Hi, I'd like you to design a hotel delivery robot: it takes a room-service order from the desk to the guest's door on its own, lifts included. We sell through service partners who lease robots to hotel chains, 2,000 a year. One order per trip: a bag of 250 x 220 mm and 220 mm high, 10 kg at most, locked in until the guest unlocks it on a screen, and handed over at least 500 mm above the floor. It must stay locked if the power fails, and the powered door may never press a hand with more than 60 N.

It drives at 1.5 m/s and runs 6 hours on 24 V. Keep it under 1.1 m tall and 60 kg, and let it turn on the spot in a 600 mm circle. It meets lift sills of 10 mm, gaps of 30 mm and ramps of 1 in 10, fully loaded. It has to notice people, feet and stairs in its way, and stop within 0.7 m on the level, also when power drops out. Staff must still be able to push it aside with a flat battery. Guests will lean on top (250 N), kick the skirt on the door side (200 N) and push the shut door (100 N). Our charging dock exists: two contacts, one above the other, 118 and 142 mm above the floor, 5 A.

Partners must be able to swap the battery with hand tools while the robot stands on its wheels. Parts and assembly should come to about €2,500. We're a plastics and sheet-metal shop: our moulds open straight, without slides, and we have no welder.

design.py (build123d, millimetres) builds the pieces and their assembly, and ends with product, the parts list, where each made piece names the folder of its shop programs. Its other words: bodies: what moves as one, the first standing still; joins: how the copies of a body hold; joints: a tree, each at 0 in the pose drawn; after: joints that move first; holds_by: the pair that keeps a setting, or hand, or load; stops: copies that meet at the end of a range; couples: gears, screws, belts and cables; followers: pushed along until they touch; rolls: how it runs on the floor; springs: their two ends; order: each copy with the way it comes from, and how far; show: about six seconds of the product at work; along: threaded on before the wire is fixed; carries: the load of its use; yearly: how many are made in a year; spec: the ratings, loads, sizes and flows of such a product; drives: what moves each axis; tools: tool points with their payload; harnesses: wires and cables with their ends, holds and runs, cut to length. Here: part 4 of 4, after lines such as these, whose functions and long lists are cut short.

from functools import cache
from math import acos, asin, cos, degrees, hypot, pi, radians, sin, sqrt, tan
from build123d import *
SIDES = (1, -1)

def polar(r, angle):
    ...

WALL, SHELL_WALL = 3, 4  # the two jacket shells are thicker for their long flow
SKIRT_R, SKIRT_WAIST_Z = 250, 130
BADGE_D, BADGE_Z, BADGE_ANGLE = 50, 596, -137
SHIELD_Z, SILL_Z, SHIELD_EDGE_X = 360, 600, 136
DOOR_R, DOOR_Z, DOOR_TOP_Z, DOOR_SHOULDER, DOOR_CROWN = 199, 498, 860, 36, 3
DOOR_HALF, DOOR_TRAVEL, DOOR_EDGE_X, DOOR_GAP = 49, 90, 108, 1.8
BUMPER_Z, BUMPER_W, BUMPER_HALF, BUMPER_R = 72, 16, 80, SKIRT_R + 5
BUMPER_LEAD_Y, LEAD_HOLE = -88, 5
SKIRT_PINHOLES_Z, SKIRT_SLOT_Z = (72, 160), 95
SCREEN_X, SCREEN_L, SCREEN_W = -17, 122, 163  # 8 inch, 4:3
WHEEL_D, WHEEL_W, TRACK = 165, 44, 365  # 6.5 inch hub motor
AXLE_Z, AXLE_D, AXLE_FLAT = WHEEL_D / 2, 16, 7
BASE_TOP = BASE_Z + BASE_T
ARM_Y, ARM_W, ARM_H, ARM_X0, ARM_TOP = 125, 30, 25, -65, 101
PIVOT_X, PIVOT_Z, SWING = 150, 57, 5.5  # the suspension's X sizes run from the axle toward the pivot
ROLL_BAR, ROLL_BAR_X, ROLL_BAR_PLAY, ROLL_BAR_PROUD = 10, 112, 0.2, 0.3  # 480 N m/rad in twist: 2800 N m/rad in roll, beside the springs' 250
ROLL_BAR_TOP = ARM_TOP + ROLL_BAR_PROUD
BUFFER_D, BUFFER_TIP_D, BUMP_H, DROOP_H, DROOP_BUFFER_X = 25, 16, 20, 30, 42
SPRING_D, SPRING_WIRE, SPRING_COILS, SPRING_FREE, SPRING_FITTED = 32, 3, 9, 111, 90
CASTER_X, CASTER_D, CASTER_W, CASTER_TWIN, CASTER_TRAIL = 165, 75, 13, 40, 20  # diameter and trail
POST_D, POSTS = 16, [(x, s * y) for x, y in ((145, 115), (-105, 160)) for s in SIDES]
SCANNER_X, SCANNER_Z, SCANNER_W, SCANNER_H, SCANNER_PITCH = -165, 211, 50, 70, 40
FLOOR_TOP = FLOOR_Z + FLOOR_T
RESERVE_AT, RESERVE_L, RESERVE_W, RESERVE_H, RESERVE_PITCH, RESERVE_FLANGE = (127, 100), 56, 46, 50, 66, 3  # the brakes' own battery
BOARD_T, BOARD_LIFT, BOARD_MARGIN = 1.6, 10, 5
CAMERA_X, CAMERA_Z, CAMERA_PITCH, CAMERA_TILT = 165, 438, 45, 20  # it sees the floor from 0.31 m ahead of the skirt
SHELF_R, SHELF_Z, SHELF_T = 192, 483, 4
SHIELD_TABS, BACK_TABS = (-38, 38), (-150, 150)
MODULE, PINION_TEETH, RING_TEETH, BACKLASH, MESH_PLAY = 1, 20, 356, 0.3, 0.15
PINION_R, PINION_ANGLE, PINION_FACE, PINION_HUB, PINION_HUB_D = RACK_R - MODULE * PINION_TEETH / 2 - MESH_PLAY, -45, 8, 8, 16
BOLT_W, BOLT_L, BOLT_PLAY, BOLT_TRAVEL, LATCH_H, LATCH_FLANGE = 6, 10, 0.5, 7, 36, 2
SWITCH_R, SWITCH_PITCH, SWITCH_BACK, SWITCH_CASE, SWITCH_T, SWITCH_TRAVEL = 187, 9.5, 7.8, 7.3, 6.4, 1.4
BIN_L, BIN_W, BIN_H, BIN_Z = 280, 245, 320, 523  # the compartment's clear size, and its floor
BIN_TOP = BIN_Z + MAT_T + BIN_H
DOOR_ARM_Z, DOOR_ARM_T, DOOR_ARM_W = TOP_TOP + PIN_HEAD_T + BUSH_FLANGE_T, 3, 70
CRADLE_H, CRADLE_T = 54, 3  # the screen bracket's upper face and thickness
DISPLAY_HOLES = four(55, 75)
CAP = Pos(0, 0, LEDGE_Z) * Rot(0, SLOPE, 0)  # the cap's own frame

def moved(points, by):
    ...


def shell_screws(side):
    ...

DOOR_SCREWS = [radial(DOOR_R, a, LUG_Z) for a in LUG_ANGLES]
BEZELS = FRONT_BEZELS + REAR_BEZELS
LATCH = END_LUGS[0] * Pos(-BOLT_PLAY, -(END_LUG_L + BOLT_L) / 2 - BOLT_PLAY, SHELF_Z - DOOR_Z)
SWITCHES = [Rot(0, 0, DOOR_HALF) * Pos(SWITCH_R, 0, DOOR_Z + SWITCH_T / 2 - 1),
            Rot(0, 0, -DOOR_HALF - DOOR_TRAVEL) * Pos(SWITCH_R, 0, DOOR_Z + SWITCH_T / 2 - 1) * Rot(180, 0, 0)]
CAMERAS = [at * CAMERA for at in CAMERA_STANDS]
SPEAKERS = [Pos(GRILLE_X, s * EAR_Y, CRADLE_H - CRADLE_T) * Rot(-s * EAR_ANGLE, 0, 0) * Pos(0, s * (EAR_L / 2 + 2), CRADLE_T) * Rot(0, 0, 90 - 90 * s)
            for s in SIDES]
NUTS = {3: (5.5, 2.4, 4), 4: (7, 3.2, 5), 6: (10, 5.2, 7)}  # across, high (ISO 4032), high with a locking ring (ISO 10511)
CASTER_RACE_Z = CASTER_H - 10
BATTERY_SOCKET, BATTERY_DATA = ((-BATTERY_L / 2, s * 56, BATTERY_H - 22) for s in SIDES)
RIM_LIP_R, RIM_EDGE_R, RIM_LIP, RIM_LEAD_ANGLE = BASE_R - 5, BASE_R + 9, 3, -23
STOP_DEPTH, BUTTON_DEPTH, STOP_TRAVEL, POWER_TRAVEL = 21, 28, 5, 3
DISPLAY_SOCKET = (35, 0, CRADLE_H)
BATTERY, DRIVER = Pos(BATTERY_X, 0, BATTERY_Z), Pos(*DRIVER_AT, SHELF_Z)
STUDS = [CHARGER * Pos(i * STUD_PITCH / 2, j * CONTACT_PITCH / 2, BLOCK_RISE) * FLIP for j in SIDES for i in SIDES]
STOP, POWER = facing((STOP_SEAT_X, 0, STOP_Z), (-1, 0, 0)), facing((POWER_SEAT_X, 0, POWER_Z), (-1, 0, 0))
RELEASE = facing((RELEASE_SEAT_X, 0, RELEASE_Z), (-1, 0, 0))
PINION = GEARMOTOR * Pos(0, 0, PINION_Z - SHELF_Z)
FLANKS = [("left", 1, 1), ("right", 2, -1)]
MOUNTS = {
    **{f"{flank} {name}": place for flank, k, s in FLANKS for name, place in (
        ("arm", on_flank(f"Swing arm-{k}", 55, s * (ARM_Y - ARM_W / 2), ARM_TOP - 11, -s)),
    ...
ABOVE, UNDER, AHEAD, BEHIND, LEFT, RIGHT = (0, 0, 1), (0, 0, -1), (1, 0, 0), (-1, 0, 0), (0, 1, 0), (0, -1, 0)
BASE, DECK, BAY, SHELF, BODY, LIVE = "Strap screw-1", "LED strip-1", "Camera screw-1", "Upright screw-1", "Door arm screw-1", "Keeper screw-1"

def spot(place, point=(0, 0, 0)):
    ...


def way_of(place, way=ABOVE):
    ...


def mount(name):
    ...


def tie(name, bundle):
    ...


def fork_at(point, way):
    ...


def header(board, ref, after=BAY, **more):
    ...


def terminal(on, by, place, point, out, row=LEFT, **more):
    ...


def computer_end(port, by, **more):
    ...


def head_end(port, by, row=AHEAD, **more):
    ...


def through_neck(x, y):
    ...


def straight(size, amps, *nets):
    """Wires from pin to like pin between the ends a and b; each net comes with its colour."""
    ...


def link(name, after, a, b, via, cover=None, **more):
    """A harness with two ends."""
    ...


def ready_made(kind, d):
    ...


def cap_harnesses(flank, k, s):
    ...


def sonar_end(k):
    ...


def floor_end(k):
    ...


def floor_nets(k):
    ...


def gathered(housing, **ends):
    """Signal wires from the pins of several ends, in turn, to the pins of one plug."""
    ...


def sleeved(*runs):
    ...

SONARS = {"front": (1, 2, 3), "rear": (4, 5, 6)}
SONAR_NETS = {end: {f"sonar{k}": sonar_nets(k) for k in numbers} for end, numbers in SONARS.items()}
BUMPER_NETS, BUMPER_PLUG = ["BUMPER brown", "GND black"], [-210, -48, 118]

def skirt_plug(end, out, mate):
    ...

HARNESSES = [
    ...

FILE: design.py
    link("Network", BODY, computer_end("head", "RJ45", keyed="grey boot"), head_end("network", "RJ45"),
         [360, [-20, 20, 345], [-45, 30, 390], [-138, 68, 430], [-151, 70, 490], "low", 113, "middle", 113, "high", 220, [-154, 92, 850], [-120, 125, 878],
          [-78, 108, 900]],
         holds={name: tie(f"network {name}", 4) for name in ("low", "middle", "high")}, cables=ready_made("Cat6 slim patch cable", 4)),
    link("Release battery", BAY, terminal("Release battery-1", "lead", Pos(*RESERVE_AT, FLOOR_TOP), (0, -RESERVE_W / 2 + 6, RESERVE_H), ABOVE), header("Power", "J12"),
         [135, [110, 60, 372], [80, 38, 345]], wires=straight("AWG24", 0.7, "RESERVE red", "GND black")),
    {"name": "Floor sensors", "after": BASE,
     "ends": {"front": header("Motion", "J6"), "rear": header("Motion", "J8"), **{f"floor{k}": floor_end(k) for k in (1, 2, 3, 4)},
              "edge": terminal("Safety edge-1", "lead", Rot(0, 0, RIM_LEAD_ANGLE), (RIM_LIP_R + 1.5, 0, BASE_TOP + RIM_LIP), ABOVE)},
     "holds": {**{f"{flank} {end}": tie(f"{flank} {end} leg", 3) for flank, *_ in FLANKS for end in ("rear", "front")},
               **{name: tie(name, 4) for name in ("left bridge", "right bridge")},
               "post": {"tie": "Deck post-2", "at": [*moved([polar(POST_D / 2 + 3.2, 30)], POSTS[1])[0], 160], "along": list(ABOVE)},
               "fork": fork_at([110, -47, 330], (-0.4, 0.2, 1))},
     "runs": sleeved(*[[f"floor{k + 2}", 195, [-204, s * 80, 76], [-150, s * 84, 60], f"{flank} rear", 122, f"{flank} front"] for flank, k, s in FLANKS],
                     ["left front", 180, [150, 80, 58], [184, 78, 100], "left bridge"], ["floor1", 90, [200, 76, 100], "left bridge"],
                     ["left bridge", 94, "right bridge", 105, [175, -88, 118], "post"], ["right front", 195, [145, -84, 58], [158, -102, 110], "post"],
                     ["floor2", 145, [206, -82, 90], [165, -98, 118], "post"], ["edge", 155, [205, -90, 85], [168, -96, 112], "post"],
                     ["post", 215, [145, -88, 208], *through_neck(116, -52), "fork"], ["fork", 85, [85, -39, 350], "front"], ["fork", 135, [60, -26, 358], "rear"]),
     "wires": gathered("front", floor1=floor_nets(1), floor2=floor_nets(2), edge=["EDGE brown", "GND black"])
              + gathered("rear", floor3=floor_nets(3), floor4=floor_nets(4))},
    {"name": "Front sensors", "after": DECK,
     "ends": {"sonars": header("Motion", "J4"), "plug": skirt_plug("front", RIGHT, "tail")},
     "holds": {"tie": tie("front plug", 6)},
     "runs": sleeved(["plug", 145, [182, -100, 172], [172, -110, 212], "tie", 225, [130, -60, 226], *through_neck(125, -48), [98, -58, 348], "sonars"]),
     "wires": gathered("sonars", plug=sum(SONAR_NETS["front"].values(), []))},
    {"name": "Front tail", "after": mount("front skirt"),
     "ends": {"plug": skirt_plug("front", LEFT, "sensors"), **{f"sonar{k}": sonar_end(k) for k in SONARS["front"]}},
     "holds": {"fork": fork_at([215, 30, 168], (0.2, 1, 0.2)), "tie": tie("front skirt", 6)},
     "runs": sleeved(["sonar1", 215, [162, -130, 130], [205, -85, 140], [212, -20, 158], "fork"], ["sonar2", 70, [204, 2, 148], "fork"],
                     ["sonar3", 205, [162, 130, 130], [208, 85, 130], [206, 18, 138], "fork"],
                     ["fork", 50, "tie", 270, [211, 108, 176], [188, 116, 170], [178, 80, 162], [180, 10, 152], "plug"]),
     "wires": gathered("plug", **SONAR_NETS["front"])},
    {"name": "Rear sensors", "after": DECK,
     "ends": {"skirt": header("Motion", "J7"), "gauge": header("Motion", "J9"), "charge": header("Power", "J3"), "plug": skirt_plug("rear", RIGHT, "tail"),
              "battery": terminal("Battery-1", "JST PH 3", BATTERY, BATTERY_DATA, BEHIND, keyed="label", after=LIVE)},
     "holds": {"rim": tie("rear plug", 7), "middle": tie("gauge", 7), "tie": tie("rear sensors", 7), "fork": fork_at([90, -34, 358], (-1, 0.3, 0))},
     "runs": sleeved(["plug", 150, [-174, -136, 174], [-164, -138, 214], "rim", 80, "middle", 88, "tie"], ["battery", 120, [-128, -58, 185], [-118, -62, 224], "middle"],
                     ["tie", 245, [85, -46, 222], *through_neck(105, -43), [104, -42, 340], "fork"],
                     ["tie", 335, [85, -8, 226], [124, 24, 222], *through_neck(127, 42), [112, 46, 332], [86, 49, 345], "charge"],
                     ["fork", 75, [55, -20, 340], "skirt"], ["fork", 70, [60, -28, 340], "gauge"]),
     "wires": gathered("skirt", plug=sum(SONAR_NETS["rear"].values(), []) + BUMPER_NETS) + gathered("gauge", battery=["CANH yellow", "CANL green", "GND black"])
              + [["GND", "plug.15", "charge.1", "AWG18 black", 5], ["CHARGE", "plug.16", "charge.2", "AWG18 red", 5]]},
    {"name": "Rear tail", "after": mount("rear skirt"),
     "ends": {"plug": skirt_plug("rear", LEFT, "sensors"), **{f"sonar{k}": sonar_end(k) for k in SONARS["rear"]},
              "bumper": {"by": "Micro-Fit 2x1", "at": BUMPER_PLUG, "out": list(LEFT), "mates": "Bumper lead.b"},
              **{name: terminal(f"Contact stud-{k + 1}", "ring M4", STUDS[k], (0, 0, WALL + NUTS[4][1]), BEHIND, ABOVE)
                 for name, k in (("plus", 0), ("minus", 2))}},
     "holds": {"fork": fork_at([-212, 34, 166], (-0.2, 1, 0.2)), "tie": tie("rear skirt", 7)},
     "runs": [["plus", 65, [-218, 12, 148], "fork"], ["minus", 85, [-216, 12, 128], "fork"],
              {"via": ["bumper", 95, [-208, 0, 140], "fork"], "cover": "twisted"},
              *sleeved(["sonar4", 120, [-190, 66, 130], [-202, 20, 138], "fork"], ["sonar5", 140, [-192, -66, 132], [-204, 0, 152], "fork"],
                       ["sonar6", 60, [-200, 8, 170], "fork"],
                       ["fork", 46, "tie", 295, [-211, 108, 178], [-186, 116, 176], [-170, 80, 170], [-172, 0, 164], "plug"])],
     "wires": gathered("plug", **SONAR_NETS["rear"], bumper=BUMPER_NETS)
              + [["GND", "minus.1", "plug.15", "AWG18 black", 5], ["CHARGE", "plus.1", "plug.16", "AWG18 red", 5]]},
    link("Bumper lead", "Bumper-1", terminal("Bumper-1", "lead", Pos(), (-228.5, BUMPER_LEAD_Y, BUMPER_Z), AHEAD, ABOVE, pitch=2.5),
         {"by": "Micro-Fit 2x1", "at": BUMPER_PLUG, "out": list(RIGHT), "mates": "Rear tail.bumper", "fitted_in_place": True, "after": mount("rear skirt")},
         [85, [-212, -88, 84], [-210, -82, 112]], "twisted", wires=straight("AWG26", 0.02, *BUMPER_NETS)),
    link("Display", "Speaker screw-3", head_end("display", "FFC 40", LEFT), terminal("Touchscreen-1", "FFC 40", CAP * Pos(SCREEN_X, 0), DISPLAY_SOCKET, UNDER),
         [95, spot(CAP, (-30, 0, 22)), spot(CAP, (8, 0, 26))], cables=ready_made("FFC 40-way 0.5 pitch", 0.3)),
    *[harness for flank in FLANKS for harness in cap_harnesses(*flank)],
]


# ================================================================ the product
def named(piece, first, last=None):
    """Copies 1 to first, or first to last."""
    return [f"{piece}-{k}" for k in (range(first, last + 1) if last else range(1, first + 1))]


def mounts_on(copy):
    return [mount(name) for name, (on, _) in MOUNTS.items() if on == copy]


def put(what, way=(0, 0, 1), travel=40):
    return {"put": [what] if isinstance(what, str) else what, "from": list(way), "travel": travel}


def squeezed_in(grommets):
    return {"put": grommets, "in_place": "opened"}  # whole rubber rings, folded and pushed into their holes


def group(name, *steps):
    return {"group": name, "steps": list(steps)}


def made(folder, material, finish):
    return {"folder": folder, "material": material, "finish": finish}


def unit(name, finish, grams, **more):
    return {"bought": name, "finish": finish, "grams": grams, **more}


def thread(d, pitch, start, end, male=False):
    return {"male": male, "d": d, "pitch": pitch, "from": list(start), "to": list(end)}


CAP_OUT, CAP_IN = way_of(CAP), way_of(CAP, UNDER)
WHITE, BLACK, ZINC = "#f4f4f0 glossy plastic", "#08080c glossy plastic", "zinc steel"
STEEL, SHEET_ALU, BAR_ALU, BAR_STEEL = "mild steel S235", "aluminium 5052-H32", "aluminium 6061-T6", "free-cutting steel 11SMnPb30"
HUB_MOTOR = "6.5 inch brushless hub servo motor 24 V 250 W 6.5 Nm with tyre, Hall sensors, 1024-line encoder and spring-applied brake (5 Nm, coil 0.33 A)"
CASTER = "twin-wheel plate swivel castor 75 mm 50 kg"
DOOR_MOTOR = "self-locking worm gear motor 24 V 24 W 50:1 105 rpm 1 Nm with encoder"
SOLENOID_LATCH = "solenoid latch 24 V 5 W, bevelled bolt with 7 mm stroke, locked by its own spring, with leads"
MICRO_SWITCH = "sealed subminiature micro switch 30 V 0.1 A with 2.8 mm tabs"
STOP_BUTTON = "short one-piece emergency stop button 22 mm, 18 mm behind the panel, 2 separate NC, 24 V 3 A, with solder lugs"
POWER_BUTTON = "latching power switch 19 mm, 24 V 5 A, with solder lugs"
RELEASE_BUTTON = "momentary push button 19 mm, 24 V 5 A, with solder lugs"
ENDS = [("front", 1, 1), ("rear", 2, -1)]
SCREWS = {
    "ISO7380 M6x20": ["Clamp screw"],
    "ISO7380 M6x16": ["Post screw", "Spring post screw", "Neck screw", "Caster screw"],
    "ISO7380 M6x12": ["Pivot bracket screw", "Keeper screw"],
    "ISO7380 M6x10": ["Bridge screw"],
    "ISO7380 M5x16": ["Floor screw"],
    "ISO7380 M5x12": ["Upright screw"],
    "ISO7380 M5x10": ["Strap screw"],
    "ISO7380 M5x8": ["Door pin screw", "Tray screw"],
    "ISO7380 M4x10": ["Skirt angle screw"],
    "ISO4017 M4x10": ["Skirt bracket screw"],  # a spanner turns them from the side while the robot stands
    "ISO7380 M4x8": ["Scanner mount screw", "Computer screw", "Panel screw", "Liner screw", "Rail screw", "Track screw", "Driver screw",
                     "Rear skirt screw", "Release battery screw"],
    "ISO7380 M4x6": ["Camera bracket screw"],
    "ISO7380 M3x30": ["Door motor screw"],
    "ISO7380 M3x20": ["Fan screw"],
    "ISO7380 M3x8": ["Floor sensor screw", "Touchscreen screw"],
    "ISO7380 M3x6": ["Scanner screw", "Board screw", "Door arm screw", "Screen computer screw", "Latch screw"],
    "ISO7380 M3x5": ["Camera screw", "Lamp screw", "Speaker screw"],
    "ISO10642 M3x16": ["Cap screw"], "ISO10642 M3x8": ["Shell screw"], "ISO4026 M4x5": ["Pinion screw"],
    "TAPPING 2.2x13": ["Switch screw"], "TAPPING 2.9x13": ["Roller screw"], "TAPPING 3.5x13": ["Stay screw", "Contact block screw"],
    "TAPPING 3.5x16": ["Ring screw"], "TAPPING 4.2x16": ["Skirt screw"],
    "ISO7040 M6": ["Caster nut"], "ISO10511 M4": ["Head nut"], "ISO10511 M3": ["Rack nut"], "ISO4032 M4": ["Contact nut"],
    "CLINCH M6": ["Neck nut", "Keeper nut"], "STANDOFF M3x8": ["Standoff"], "ISO2338 4x10": ["Pivot bracket dowel"],
    "MAGNET 8x4": ["Strip magnet"], "MAGNET 6x13": ["Surround magnet"],
    "STUD M4x15": ["Contact stud"], "STUD M4x12": ["Head stud"], "DIN6799 8": ["Pin clip"], "BEARING 623": ["Door roller"],
}


def caster_steps(end, k):
    return [group(f"{end} caster", {"put": [f"Caster bridge-{k}"]}, put([f"Caster plate-{k}", f"Caster fork-{k}", f"Caster wheels-{k}"], UNDER, 80),
                  put(named("Caster screw", 4 * k - 3, 4 * k)),
                  *[{"put": named("Caster nut", 4 * k - 2 - s, 4 * k - 1 - s), "path": [[0, 0, -10], [70 * s, 0, 0]]} for s in SIDES]),
            put(f"@{end} caster", travel=120)]


def wheel_steps(flank, k, s):
    """The wheel comes from below, and is changed the same way while its arm and spring stay in."""
    return [group(f"{flank} swing arm", {"put": [f"Swing arm-{k}"]}, put(f"Bush-{2 * k - 1}", (0, 1, 0)), put(f"Bush-{2 * k}", (0, -1, 0)),
                  put(f"Bump buffer-{k}"), put(mount(f"{flank} arm"), (0, -s, 0))),
            put(f"@{flank} swing arm", travel=80), put(f"Arm pin-{k}", (0, s, 0), 60), put(f"Pin clip-{k}", travel=60),
            put([f"Hub stator-{k}", f"Hub rotor-{k}", f"Hub brake-{k}", f"Tyre-{k}", *named("Hub bearing", 2 * k - 1, 2 * k)], UNDER, 150),
            put(f"Axle clamp-{k}", UNDER, 60), put(named("Clamp screw", 2 * k - 1, 2 * k), UNDER, 70), put(f"Spring-{k}")]


def sonar_steps(first, last):
    return [step for k in range(first, last + 1) for step in (put(f"Bezel-{k}", way_of(BEZELS[k - 1])), put(f"Range sensor-{k}", way_of(BEZELS[k - 1], UNDER)))]


def camera_steps(k):
    return [put(f"Camera bracket-{k}"), put(named("Camera bracket screw", 2 * k - 1, 2 * k)), put(f"Depth camera-{k}", way_of(CAMERAS[k - 1], AHEAD)),
            put(named("Camera screw", 2 * k - 1, 2 * k), way_of(CAMERAS[k - 1], BEHIND))]


ORDER = [
    # the base; it is wired from above while it is still open
    {"put": ["Base plate-1"]}, {"put": ["Safety edge-1"], "in_place": "wound"},  # a made-up length, pushed onto the plate's edge all round
    put(named("Floor sensor", 4)), put(named("Floor sensor screw", 4)), put(named("Pivot bracket dowel", 4)),
    put(named("Pivot bracket", 2)), put(named("Pivot bracket screw", 4), travel=80), put(named("Droop buffer", 2)),
    *[step for flank in FLANKS for step in wheel_steps(*flank)],
    put(named("Deck post", 4)), put(named("Post screw", 4), UNDER),
    *[step for end, k, _ in ENDS for step in caster_steps(end, k)], put(named("Bridge screw", 8)), put(mounts_on("Caster bridge-1")),
    put("Anti-roll bar-1"), put(named("Axle clamp", 3, 4)), put(named("Clamp screw", 5, 8)), put(named("Skirt angle", 2), travel=80), put(named("Skirt angle screw", 4)),
    group("tray", {"put": ["Battery tray-1"]}, put(named("Keeper nut", 2), AHEAD), put("Battery pad-1", BEHIND),
          *[put(mount(f"{flank} rear leg"), (0, s, 0)) for flank, _, s in FLANKS]),
    group("strap", {"put": ["Battery strap-1"]}, *[put([mount(f"{flank} strap"), mount(f"{flank} front leg")], (0, s, 0)) for flank, _, s in FLANKS]),
    put("@tray", travel=220), put("@strap", travel=220), put(named("Tray screw", 2)), put(named("Strap screw", 4)),
    # the deck; it is wired upside down on the bench, and the base's three leads are fed up through its grommets as it is lowered
    group("neck", {"put": ["Neck bracket-1"]}, {"put": named("Neck nut", 4), "path": [[0, 0, 5], [40, 0, 0]]},
          {"put": named("Neck nut", 5, 8), "path": [[0, 0, -5], [40, 0, 0]]}),
    group("scanner", {"put": ["Scanner mount-1"]}, put("Laser scanner-1"), put(named("Scanner screw", 2), UNDER)),
    group("deck", {"put": ["Deck-1"]}, squeezed_in(named("Deck grommet", 2)), put(named("Spring post", 2), UNDER),
          put(named("Spring post screw", 2)), put("@neck"), put(named("Neck spacer", 2)), put(named("Neck screw", 6), UNDER),
          put(mounts_on("Deck-1"), UNDER),
          put("@scanner", UNDER, 90), put(named("Scanner mount screw", 2), UNDER), put("Light ring-1", UNDER), put("Light ring-2", UNDER),
          put(named("Ring screw", 8)), {"put": ["LED strip-1"], "in_place": "wound"}),
    put("@deck", travel=130), put(named("Post screw", 5, 8)),
    # the electronics bay
    group("floor", {"put": ["Floor plate-1"]}, squeezed_in(named("Floor grommet", 2)), put(named("Lower upright", 4)),
          put(named("Floor screw", 4), UNDER), put(mount("door motor"), BEHIND)),
    put("@floor"), put(named("Neck screw", 7, 12)), put("Computer-1", travel=210), put(named("Computer screw", 4), travel=60), put("Fan-1", travel=60),
    put(named("Fan screw", 4)), put(named("Board spacer", 12)), put(["Power board-1", "Motion board-1", "Door board-1"], travel=200),
    put(named("Board screw", 12)), put("Release battery-1", travel=200), put(named("Release battery screw", 2), travel=60), *camera_steps(1),
    # the compartment and the door; the door's motor comes from below with its clutch and pinion, and is changed that way
    group("clutch", {"put": ["Clutch hub-1"]}, put("Pinion-1"), put("Clutch spring-1"), put("Clutch spring-2"), put("Clutch shim-1"), put("Clutch circlip-1")),
    group("door drive", {"put": ["Door motor-1", "Door motor shaft-1"]}, put("@clutch"), put("Pinion screw-1", way_of(PINION, BEHIND))),
    group("shelf", {"put": ["Shelf-1"]}, squeezed_in(["Trunk grommet-1", *named("Small grommet", 2)]), put(named("Side rail", 2), UNDER),
          put(named("Rail screw", 4), UNDER), put("Door track-1"), put(named("Track screw", 4)), put("@door drive", UNDER), put(named("Door motor screw", 4), UNDER),
          *[put([f"Door switch-{k}", f"Door switch plunger-{k}"]) for k in (1, 2)],
          put(named("Switch screw", 4)), put(["Door latch-1", "Latch bolt-1"], UNDER), put(named("Latch screw", 2), UNDER),
          put("Servo driver-1", UNDER), put(named("Driver screw", 4), UNDER), put(mounts_on("Servo driver-1"), UNDER), *camera_steps(2),
          put("Liner-1"), put(named("Liner washer", 4), travel=380), put(named("Liner screw", 4), travel=380),
          put("Mat-1", travel=340), put(named("Upper upright", 4), travel=380), put(named("Upright screw", 5, 8), UNDER), put(mounts_on("Shelf-1"), UNDER),
          put(mounts_on("Liner-1"), BEHIND), put("Sill brush-1", AHEAD, 80)),
    put("@shelf", travel=60), put(named("Upright screw", 4)),
    group("top", {"put": ["Top plate-1"]}, put(named("Head stud", 2), UNDER), put("Door pin-1"), put("Door pin screw-1", UNDER), put("Lamp-1"),
          put(named("Lamp screw", 2)), put(mounts_on("Top plate-1"))),
    put("@top"), put(named("Upright screw", 9, 12)),
    group("door", {"put": ["Door rack-1"]}, put(named("Door roller", 4), UNDER), put(named("Roller screw", 4), UNDER), put("Door-1", AHEAD, 100),
          *[step for k, at in enumerate(DOOR_SCREWS, 1)
            for step in (put(f"Rack screw-{k}", way_of(at)), {"put": [f"Rack nut-{k}"], "path": [way_of(at, (0, 0, -6)), [0, 0, 20], [-150, 0, 0]]})]),
    {"put": ["@door"], "path": [[0, 0, 8], [150, 0, 0]]},
    group("door arm", {"put": ["Door arm-1"]}, put("Bush-5", UNDER)),
    put("@door arm"), put("Pin clip-3", BEHIND, 25), put(named("Door arm screw", 2), AHEAD),
    # the covers
    group("shield", {"put": ["Shield-1"]}, put("Camera window-1", BEHIND)),
    put("@shield", AHEAD, 100),
    group("back", {"put": ["Back panel-1"]}, put("Rear window-1", AHEAD),
          *[step for name in ("Stop", "Power", "Release")
            for step in (put([f"{name} button-1", f"{name} button head-1"], BEHIND, 60), put(f"{name} button nut-1", AHEAD))],
          put(mounts_on("Back panel-1"), AHEAD)),
    put("@back", BEHIND, 200), put(named("Stay screw", 2), AHEAD),
    *[put(f"Panel screw-{k}", (*polar(1, a), 0)) for k, a in enumerate(SHIELD_TABS + BACK_TABS, 1)],
    group("front skirt", {"put": ["Front skirt-1"]}, put(named("Skirt bracket", 2), BEHIND), put(named("Skirt screw", 4), BEHIND),
          *sonar_steps(1, 3), put(mount("front skirt"), BEHIND)),
    *[group(f"bar {k}", {"put": [f"Charging bar-{k}"]}, put(named("Contact stud", 2 * k - 1, 2 * k), BEHIND)) for k in (1, 2)],
    group("contacts", {"put": ["Contact block-1"]}, put("@bar 1", BEHIND), put("@bar 2", BEHIND), put(named("Contact nut", 4), AHEAD),
          put(named("Contact nut", 5, 6), AHEAD)),
    group("rear skirt", {"put": ["Rear skirt-1"]}, put("@contacts", AHEAD), put(named("Contact block screw", 2), AHEAD), *sonar_steps(4, 6),
          put("Bumper-1", BEHIND, 220), put(mount("rear skirt"), AHEAD)),
    put("@front skirt", AHEAD, 260), put(named("Skirt bracket screw", 2), UNDER, 20),
    # the battery slides in from behind, and is changed the same way while the robot stands on its wheels: six level screws, all driven from behind
    put("Battery-1", BEHIND, 420), put("Battery keeper-1", BEHIND, 160), put(named("Keeper screw", 2), BEHIND),
    put("@rear skirt", BEHIND, 260), put(named("Rear skirt screw", 4), BEHIND),
    put("Front shell-1", AHEAD, 260), put("Rear shell-1", BEHIND, 260),
    *[put([f"Shell screw-{k}" for k, at in enumerate(shell_screws(1) + shell_screws(-1), 1) if at.position.Y * s > 0], (0, s, 0)) for s in SIDES],
    # the cap
    group("screen", {"put": ["Screen bracket-1"]}, put(named("Standoff", 4), CAP_OUT), put("Touchscreen-1", CAP_OUT), put(named("Aerial", 2), CAP_OUT),
          put(named("Touchscreen screw", 4), CAP_IN), put("Screen computer-1", CAP_IN, 15), put(named("Screen computer screw", 4), CAP_IN, 15),
          *[step for k, at in enumerate(SPEAKERS, 1)
            for step in (put(f"Speaker-{k}", way_of(CAP * at)), put(named("Speaker screw", 2 * k - 1, 2 * k), way_of(CAP * at)))]),
    put("@screen", travel=80), put(named("Head nut", 2), travel=100),
    put(named("Cap pad", 2), CAP_OUT), put("Cap-1", CAP_OUT, 120), put(named("Cap screw", 4), CAP_OUT),
    # surround and strips hide the covers' screws; they hold by magnets, and a suction cup lifts them off
    group("surround", {"put": ["Screen surround-1"]}, put(named("Surround magnet", 4), CAP_IN)),
    put("@surround", CAP_OUT),
    *[step for flank, k, s in FLANKS
      for step in (group(f"{flank} strip", {"put": [f"Side strip-{k}"]}, put(named("Strip magnet", 3 * k - 2, 3 * k), (0, -s, 0))), put(f"@{flank} strip", (0, s, 0)))],
    put("Badge-1", (*polar(1, BADGE_ANGLE), 0)),
]

product = {
    "name": "Hotel delivery robot",
    "yearly": 2000,
    "pieces": {
        "Front shell": made("front_shell", "ABS", WHITE),
        "Rear shell": made("rear_shell", "ABS", WHITE),
        "Cap": made("cap", "ABS", WHITE),
        "Back panel": made("back_panel", "ABS", WHITE),
        "Shield": made("shield", "ABS", WHITE),
        "Front skirt": made("front_skirt", "ABS", WHITE),
        "Rear skirt": made("rear_skirt", "ABS", WHITE),
        "Bezel": made("bezel", "ABS", WHITE),
        "Liner": made("liner", "ABS", WHITE),
        "Mat": made("mat", "rubber EPDM", "light grey rubber"),
        "Cap pad": made("cap_pad", "rubber EPDM", "black rubber"),
        "Door": made("door", "PC", BLACK),
        "Camera window": made("window", "PC", BLACK),  # an infrared-passing grade
        "Rear window": made("rear_window", "PC", BLACK),
        "Side strip": made("side_strip", "ABS", BLACK),
        "Badge": made("badge", "ABS", BLACK),
        "Screen surround": made("screen_surround", "acrylic", BLACK),
        "Light ring": made("light_ring", "PC", "#1f6bff plastic"),
        "Contact block": made("contact_block", "PC-ABS V0", "black plastic"),
        "Charging bar": made("contact", "brass C260", "nickel"),
        "Door rack": made("rack", "acetal (POM)", "white plastic"),
        "Pinion": made("pinion", "brass C360", "brass"),
        "Clutch hub": made("clutch_hub", "stainless steel 303", "stainless steel"),
        "Door track": made("track", "PBT-GF30", "dark grey plastic"),  # it keeps its size on the steel shelf, damp or dry
        "Door arm": made("door_arm", STEEL, ZINC),
        "Door pin": made("door_pin", "stainless steel 303", "stainless steel"),
        "Base plate": made("base_plate", STEEL, "black paint"),
        "Caster bridge": made("caster_bridge", STEEL, ZINC),
        "Pivot bracket": made("pivot_bracket", STEEL, ZINC),
        "Swing arm": made("swing_arm", BAR_ALU, "aluminium"),
        "Anti-roll bar": made("roll_bar", "spring steel", "blackened steel"),
        "Axle clamp": made("axle_clamp", STEEL, ZINC),
        "Arm pin": made("arm_pin", "stainless steel 303", "stainless steel"),
        "Spring": made("spring", "spring steel", "blackened steel"),
        "Spring post": made("spring_post", BAR_ALU, "aluminium"),
        "Deck post": made("deck_post", BAR_STEEL, ZINC),
        "Neck spacer": made("neck_spacer", BAR_STEEL, ZINC),
        "Battery tray": made("battery_tray", STEEL, ZINC),
        "Battery strap": made("battery_strap", STEEL, ZINC),
        "Battery keeper": made("battery_keeper", STEEL, ZINC),
        "Battery pad": made("battery_pad", "foam", "black foam"),
        "Skirt bracket": made("skirt_bracket", STEEL, ZINC),
        "Skirt angle": made("skirt_angle", STEEL, ZINC),
        "Deck": made("deck", SHEET_ALU, "white paint"),
        "Scanner mount": made("scanner_mount", STEEL, ZINC),
        "Neck bracket": made("neck_bracket", STEEL, "white paint"),
        "Floor plate": made("floor_plate", SHEET_ALU, "aluminium"),
        "Lower upright": made("lower_upright", "aluminium 6063-T6", "aluminium"),
        "Upper upright": made("upper_upright", "aluminium 6063-T6", "aluminium"),
        "Camera bracket": made("camera_bracket", STEEL, ZINC),
        "Shelf": made("shelf", STEEL, ZINC),
        "Side rail": made("side_rail", STEEL, ZINC),
        "Top plate": made("top_plate", SHEET_ALU, "white paint"),
        "Screen bracket": made("screen_bracket", STEEL, ZINC),
        "Power board": made("power_board", "FR4", "green"),
        "Motion board": made("motion_board", "FR4", "green"),
        "Door board": made("door_board", "FR4", "green"),
        "Hub stator": unit(HUB_MOTOR, "copper", 1300, material="steel"),
        "Hub rotor": unit(HUB_MOTOR, "dark grey paint", 1250, material="aluminium"),
        "Hub brake": unit(HUB_MOTOR, ZINC, 480, material="steel"),
        "Hub bearing": unit(HUB_MOTOR, "steel", 18, material="steel"),
        "Tyre": unit(HUB_MOTOR, "black rubber", 390, material="rubber"),
        "Caster plate": unit(CASTER, ZINC, 160, material="steel"),
        "Caster fork": unit(CASTER, "dark grey paint", 170, material="aluminium"),
        "Caster wheels": unit(CASTER, "grey plastic", 140, material="PA6"),
        "Bush": unit("flanged polymer plain bearing 10 x 12 x 10", "dark grey plastic", 1, material="PA6"),
        **{f"{name} buffer": unit(f"conical rubber buffer {BUFFER_D} x {high} with M6 stud", "black rubber", grams, material="rubber",
                                  threads=[thread(6, 1, (0, 0, 0), (0, 0, -6), True)]) for name, high, grams in (("Bump", BUMP_H, 15), ("Droop", DROOP_H, 19))},
        "Liner washer": unit("bonded sealing washer M4, 4.5 x 7 x 1", ZINC, 0.2, material="steel"),
        "Safety edge": unit("clip-on EPDM switching edge for 6 mm plate, with 8k2 end resistor and lead", "black rubber", 210, material="rubber EPDM"),
        "Bumper": unit("self-adhesive EPDM switching strip 16 x 10, switches after 2 mm, with 8k2 end resistor and lead", "black rubber", 55, material="rubber EPDM"),
        "Floor sensor": unit("infrared floor sensor 5 V 0.1 W, switches beyond 60 mm", "black plastic", 5),
        "Sill brush": unit("self-adhesive brush strip 7 mm with 9 mm pile, cut to length", "black plastic", 5, material="PA6", flexible=True),
        "Clutch spring": unit("disc spring DIN 2093 C 18 (18 x 9.2 x 0.45, free height 1.05)", "blackened steel", 0.7, material="spring steel"),
        "Clutch shim": unit("shim washer DIN 988 9 x 15 x 0.5", "steel", 0.4, material="steel"),
        "Clutch circlip": unit("circlip DIN 471 9 x 1", "blackened steel", 0.4, material="spring steel", flexible=True),
        "Deck grommet": unit("open grommet 44 x 38 for 6 mm", "black rubber", 9, material="rubber"),
        "Floor grommet": unit("open grommet 44 x 38 for 5 mm", "black rubber", 8, material="rubber"),
        "Trunk grommet": unit("open grommet 44 x 38 for 4 mm", "black rubber", 7, material="rubber"),
        "Small grommet": unit("open grommet 12 x 9 for 4 mm", "black rubber", 1, material="rubber"),
        "Tie mount": unit("adhesive cable tie mount 19 x 19", "white plastic", 1, material="PA6"),
        "Rack screw": unit("wafer head socket screw M3 x 12", "stainless steel", 0.8, material="steel", threads=[thread(3, 0.5, (0, 0, 0), (0, 0, -12), True)]),
        "Board spacer": unit("hexagon spacer M3 x 10, male and female", "brass", 2, material="brass",
                             threads=[thread(3, 0.5, (0, 0, 0), (0, 0, -5), True), thread(3, 0.5, (0, 0, BOARD_LIFT), (0, 0, BOARD_LIFT - 7))]),
        "Battery": unit("LiFePO4 battery pack 24 V 25 Ah with protection board (BMS), thermistor and coulomb counter, read over isolated CAN", "#24508c plastic", 6000),
        "Release battery": unit("NiMH standby pack 24 V 0.6 Ah (20 AAA) in a flanged case, with 1.1 A resettable fuse and lead", "dark green plastic", 270),
        "Servo driver": unit("dual hub servo driver 24 V 2 x 15 A, 30 A peak, CAN, hard-wired enable input", "black paint", 430),
        "Laser scanner": unit("laser scanner 270 degrees 10 m, 24 V 3.6 W, Ethernet", "black plastic", 130,
                              threads=[thread(3, 0.5, (0, s * SCANNER_PITCH / 2, 0), (0, s * SCANNER_PITCH / 2, 6)) for s in SIDES]),
        "Computer": unit("fanless navigation computer 24 V 20 W", "dark grey paint", 850),
        "Fan": unit("fan 50 x 15, 24 V 1 W", "black plastic", 25),
        "Depth camera": unit("stereo depth camera 5 V 3 W, USB-C", "aluminium", 75,
                             threads=[thread(3, 0.5, (0, s * CAMERA_PITCH / 2, 0), (6, s * CAMERA_PITCH / 2, 0)) for s in SIDES]),
        "Range sensor": unit("ultrasonic range sensor 14 mm, 5 V 0.1 W", "light grey plastic", 8),
        "LED strip": unit("adhesive RGB LED strip 10 mm, 24 V 10 W", "white plastic", 35, flexible=True),
        "Lamp": unit("LED lamp 24 V 2 W", "white plastic", 25),
        "Door motor": unit(DOOR_MOTOR, ZINC, 170),
        "Door motor shaft": unit(DOOR_MOTOR, "steel", 8, material="steel"),
        "Door latch": unit(SOLENOID_LATCH, ZINC, 45, material="steel"),
        "Latch bolt": unit(SOLENOID_LATCH, "steel", 13, material="steel"),
        "Door switch": unit(MICRO_SWITCH, "black plastic", 3),
        "Door switch plunger": unit(MICRO_SWITCH, "red plastic", 0.1),
        "Stop button": unit(STOP_BUTTON, "black plastic", 22, threads=[thread(22, 1, (0, 0, 0), (0, 0, -12), True)]),
        "Stop button head": unit(STOP_BUTTON, "red plastic", 8),
        "Stop button nut": unit("panel nut M22 x 1", "nickel", 4, threads=[thread(22, 1, (0, 0, 0), (0, 0, 3))]),
        **{piece: entry for name, kind in (("Power", POWER_BUTTON), ("Release", RELEASE_BUTTON)) for piece, entry in (
            (f"{name} button", unit(kind, "stainless steel", 18, threads=[thread(19, 1, (0, 0, 0), (0, 0, -12), True)])),
            (f"{name} button head", unit(kind, "stainless steel", 4)),
            (f"{name} button nut", unit("panel nut M19 x 1", "nickel", 3, threads=[thread(19, 1, (0, 0, 0), (0, 0, 3))])))},
        "Touchscreen": unit("8 inch touch display 12 V 3 W", "#3f7560 glossy plastic", 320,
                            threads=[thread(3, 0.5, (x, y, CRADLE_H), (x, y, CRADLE_H + 6)) for x, y in DISPLAY_HOLES]),
        "Screen computer": unit("Android single-board computer 12 V 8 W with Wi-Fi, 4G and amplifier", "green plastic", 90),
        "Speaker": unit("loudspeaker 36 mm 8 ohm 2 W with leads", "black plastic", 25),
        "Aerial": unit("adhesive board aerial 50 x 14 with U.FL lead", "black plastic", 3),
        **{name: {"bought": size} for size, names in SCREWS.items() for name in names},
    },
    "bodies": {
        "chassis": ["Base plate-1"],
        **{f"{flank} arm": [f"Swing arm-{k}", f"Hub stator-{k}", f"Hub brake-{k}", f"Axle clamp-{k}", f"Axle clamp-{k + 2}", f"Bump buffer-{k}",
                            mount(f"{flank} arm"), *named("Bush", 2 * k - 1, 2 * k), *named("Hub bearing", 2 * k - 1, 2 * k),
                            *named("Clamp screw", 2 * k - 1, 2 * k), *named("Clamp screw", 2 * k + 3, 2 * k + 4)]
           for flank, k, _ in FLANKS},
        **{f"{flank} wheel": [f"Hub rotor-{k}", f"Tyre-{k}"] for flank, k, _ in FLANKS},
        **{f"{end} fork": [f"Caster fork-{k}"] for end, k, _ in ENDS},
        **{f"{end} caster": [f"Caster wheels-{k}"] for end, k, _ in ENDS},
        "door": ["Door-1", "Door rack-1", "Door arm-1", "Bush-5", *named("Door arm screw", 2), *named("Rack screw", 3), *named("Rack nut", 3),
                 *named("Door roller", 4), *named("Roller screw", 4)],
        "pinion": ["Pinion-1", "Pinion screw-1", "Door motor shaft-1", "Clutch hub-1", *named("Clutch spring", 2), "Clutch shim-1", "Clutch circlip-1"],
        "shut switch": ["Door switch plunger-1"], "open switch": ["Door switch plunger-2"], "door latch": ["Latch bolt-1"],
        "stop button": ["Stop button head-1"], "power button": ["Power button head-1"], "release button": ["Release button head-1"],
    },
    "joins": [
        *[[f"Bush-{k}", f"Swing arm-{(k + 1) // 2}", "press"] for k in (1, 2, 3, 4)], ["Bush-5", "Door arm-1", "press"],  # their flanges are trapped too
        # self-clinching parts: pressed in until the sheet flows into their grooves
        *[[n, "Neck bracket-1", "press"] for n in named("Neck nut", 8)], *[[n, "Battery tray-1", "press"] for n in named("Keeper nut", 2)],
        *[[n, "Screen bracket-1", "press"] for n in named("Standoff", 4)],
        *[[n, "Top plate-1", "press"] for n in named("Head stud", 2)], *[[f"Contact stud-{k}", f"Charging bar-{(k + 1) // 2}", "press"] for k in (1, 2, 3, 4)],
        ["Mat-1", "Liner-1", "rests"], ["Camera window-1", "Shield-1", "glue"], ["Rear window-1", "Back panel-1", "glue"],
        *[[n, "Base plate-1", "press"] for n in named("Pivot bracket dowel", 4)],
        *[[f"Bezel-{k}", other, "glue"] for k in range(1, len(BEZELS) + 1) for other in ("Front skirt-1" if k <= 3 else "Rear skirt-1", f"Range sensor-{k}")],
        *[join for k in (1, 2) for n in named("Strip magnet", 3 * k - 2, 3 * k) for join in ([n, f"Side strip-{k}", "glue"], [n, f"Side rail-{k}", "magnet"])],
        *[join for n in named("Surround magnet", 4) for join in ([n, "Screen surround-1", "glue"], [n, "Screen bracket-1", "magnet"])],
        # these are stuck with double-sided tape
        ["Badge-1", "Rear shell-1", "glue"], ["Battery pad-1", "Battery tray-1", "glue"], ["Bumper-1", "Rear skirt-1", "glue"], ["Sill brush-1", "Liner-1", "glue"],
        *[[n, "Front shell-1", "glue"] for n in named("Cap pad", 2)],
        *[["LED strip-1", n, "glue"] for n in named("Light ring", 2)], *[[n, "Screen bracket-1", "glue"] for n in named("Aerial", 2)],
        *[[mount(name), on, "glue"] for name, (on, _) in MOUNTS.items()],
    ],
    "joints": [
        *[{"name": f"{flank} suspension", "type": "hinge", "on": "chassis", "moves": f"{flank} arm", "at": [-PIVOT_X, s * ARM_Y, PIVOT_Z], "axis": [0, -1, 0],
           "range": [-SWING, SWING]} for flank, _, s in FLANKS],
        *[{"name": f"{flank} wheel", "type": "hinge", "on": f"{flank} arm", "moves": f"{flank} wheel", "at": [0, s * TRACK / 2, AXLE_Z], "axis": [0, 1, 0]}
          for flank, _, s in FLANKS],
        *[{"name": f"{end} swivel", "type": "hinge", "on": "chassis", "moves": f"{end} fork", "at": [s * CASTER_X, 0, CASTER_RACE_Z], "axis": [0, 0, 1]}
          for end, _, s in ENDS],
        *[{"name": f"{end} caster", "type": "hinge", "on": f"{end} fork", "moves": f"{end} caster", "at": [s * CASTER_X + CASTER_TRAIL, 0, CASTER_D / 2],
           "axis": [0, 1, 0]} for end, _, s in ENDS],
        {"name": "door", "type": "hinge", "on": "chassis", "moves": "door", "at": [0, 0, DOOR_ARM_Z], "axis": [0, 0, 1], "range": [-DOOR_TRAVEL, 0],
         "after": {"door latch": BOLT_TRAVEL}, "holds_by": ["Latch bolt-1", "Door rack-1"]},
        {"name": "door pinion", "type": "hinge", "on": "chassis", "moves": "pinion", "at": [*polar(PINION_R, PINION_ANGLE), SHELF_Z], "axis": [0, 0, 1]},
        *[{"name": name, "type": "slide", "on": "chassis", "moves": name, "at": spot(at), "axis": way_of(at, way), "range": travel}
          for name, at, way, travel in (
            ("shut switch", SWITCHES[0], LEFT, [-SWITCH_TRAVEL, 0]), ("open switch", SWITCHES[1], LEFT, [0, SWITCH_TRAVEL]),
            ("stop button", STOP, UNDER, [0, STOP_TRAVEL]), ("power button", POWER, UNDER, [0, POWER_TRAVEL]),
            ("release button", RELEASE, UNDER, [0, POWER_TRAVEL]), ("door latch", LATCH, UNDER, [0, BOLT_TRAVEL]))],
    ],
    "followers": [{"joint": f"{name} switch", "between": [f"Door switch plunger-{k}", "Door rack-1"], "toward": -1}
                  for k, name in enumerate(("shut", "open"), 1)],
    "stops": [*[{"joint": f"{flank} suspension", "at": SWING, "between": [f"Bump buffer-{k}", f"Spring post-{k}"]} for flank, k, _ in FLANKS],
              *[{"joint": f"{flank} suspension", "at": -SWING, "between": [f"Swing arm-{k}", f"Droop buffer-{k}"]} for flank, k, _ in FLANKS],
              *[{"joint": "door", "at": at, "between": ["Door rack-1", "Door track-1"]} for at in (0, -DOOR_TRAVEL)]],
    "springs": [*[{"copy": f"Spring-{k}", "from": [f"{flank} arm", [0, s * ARM_Y, ARM_TOP]], "to": ["chassis", [0, s * ARM_Y, ARM_TOP + SPRING_FITTED]]}
                  for flank, k, s in FLANKS],
                {"copy": "Anti-roll bar-1", "from": ["left arm", [-ROLL_BAR_X, ARM_Y, ROLL_BAR_TOP]], "to": ["right arm", [-ROLL_BAR_X, -ARM_Y, ROLL_BAR_TOP]]}],
    "couples": [{"follows": "door pinion", "drive": "door", "ratio": RING_TEETH / PINION_TEETH, "between": ["Pinion-1", "Door rack-1"]}],

    "drives": [  # the wheels give 1.5 m/s; they brake electrically in service, and by their springs when parked, stopped or without power
        *[{"joint": f"{flank} wheel", "by": [f"Hub stator-{k}", f"Hub rotor-{k}"], "rated": 6.5, "peak": 13, "speed": 1042, "brake": True}
          for flank, k, _ in FLANKS],
        # the door board limits the motor to a third of its rated current, 29 N at the door's edge; the worm holds it part open, and the latch locks it shut
        {"joint": "door", "by": ["Door motor-1", "Door motor shaft-1"], "rated": 5, "peak": 5.8, "speed": 35, "brake": True},
        {"joint": "door latch", "by": ["Door latch-1", "Latch bolt-1"], "rated": 2, "peak": 5, "speed": 100},
    ],
    "rolls": {"along": [-1, 0, 0], "wheels": [[f"{flank} wheel", f"Tyre-{k}"] for flank, k, _ in FLANKS]
                                             + [[f"{end} caster", f"Caster wheels-{k}"] for end, k, _ in ENDS]},
    "tools": [{"on": "Liner-1", "at": [0, 0, BIN_TOP - BIN_H / 2], "payload_kg": 10}],
    "carries": [{"on": ["Liner-1"], "newtons": 98}],
    "spec": {"size": [500, 500, 970], "grams": 47000, "volts": 24, "run_hours": 6,
             "loads": [{"on": "Cap-1", "newtons": 250, "way": [0, 0, -1]},  # a guest leans on it
                       {"on": "Front skirt-1", "newtons": 200, "way": [-1, 0, 0], "at": [SKIRT_R, 0, SKIRT_SLOT_Z]},  # a foot
                       {"on": "Door-1", "newtons": 100, "way": [-1, 0, 0], "at": [DOOR_R, 0, (SILL_Z + DOOR_TOP_Z) / 2]}]},
    "harnesses": HARNESSES,
    "order": ORDER,
    "show": [{"move": {"roll": 600}, "seconds": 1.5}, {"move": {"door latch": BOLT_TRAVEL}, "seconds": 0.2}, {"move": {"door": -DOOR_TRAVEL}, "seconds": 2.6},
             {"light": True, "seconds": 0.8}, {"move": {"door": 0}, "seconds": 2.6}, {"move": {"door latch": 0}, "seconds": 0.2},
             {"move": {"roll": 520, "front swivel": 180, "rear swivel": 180}, "seconds": 0.6}, {"move": {"roll": 300}, "seconds": 1}],
}
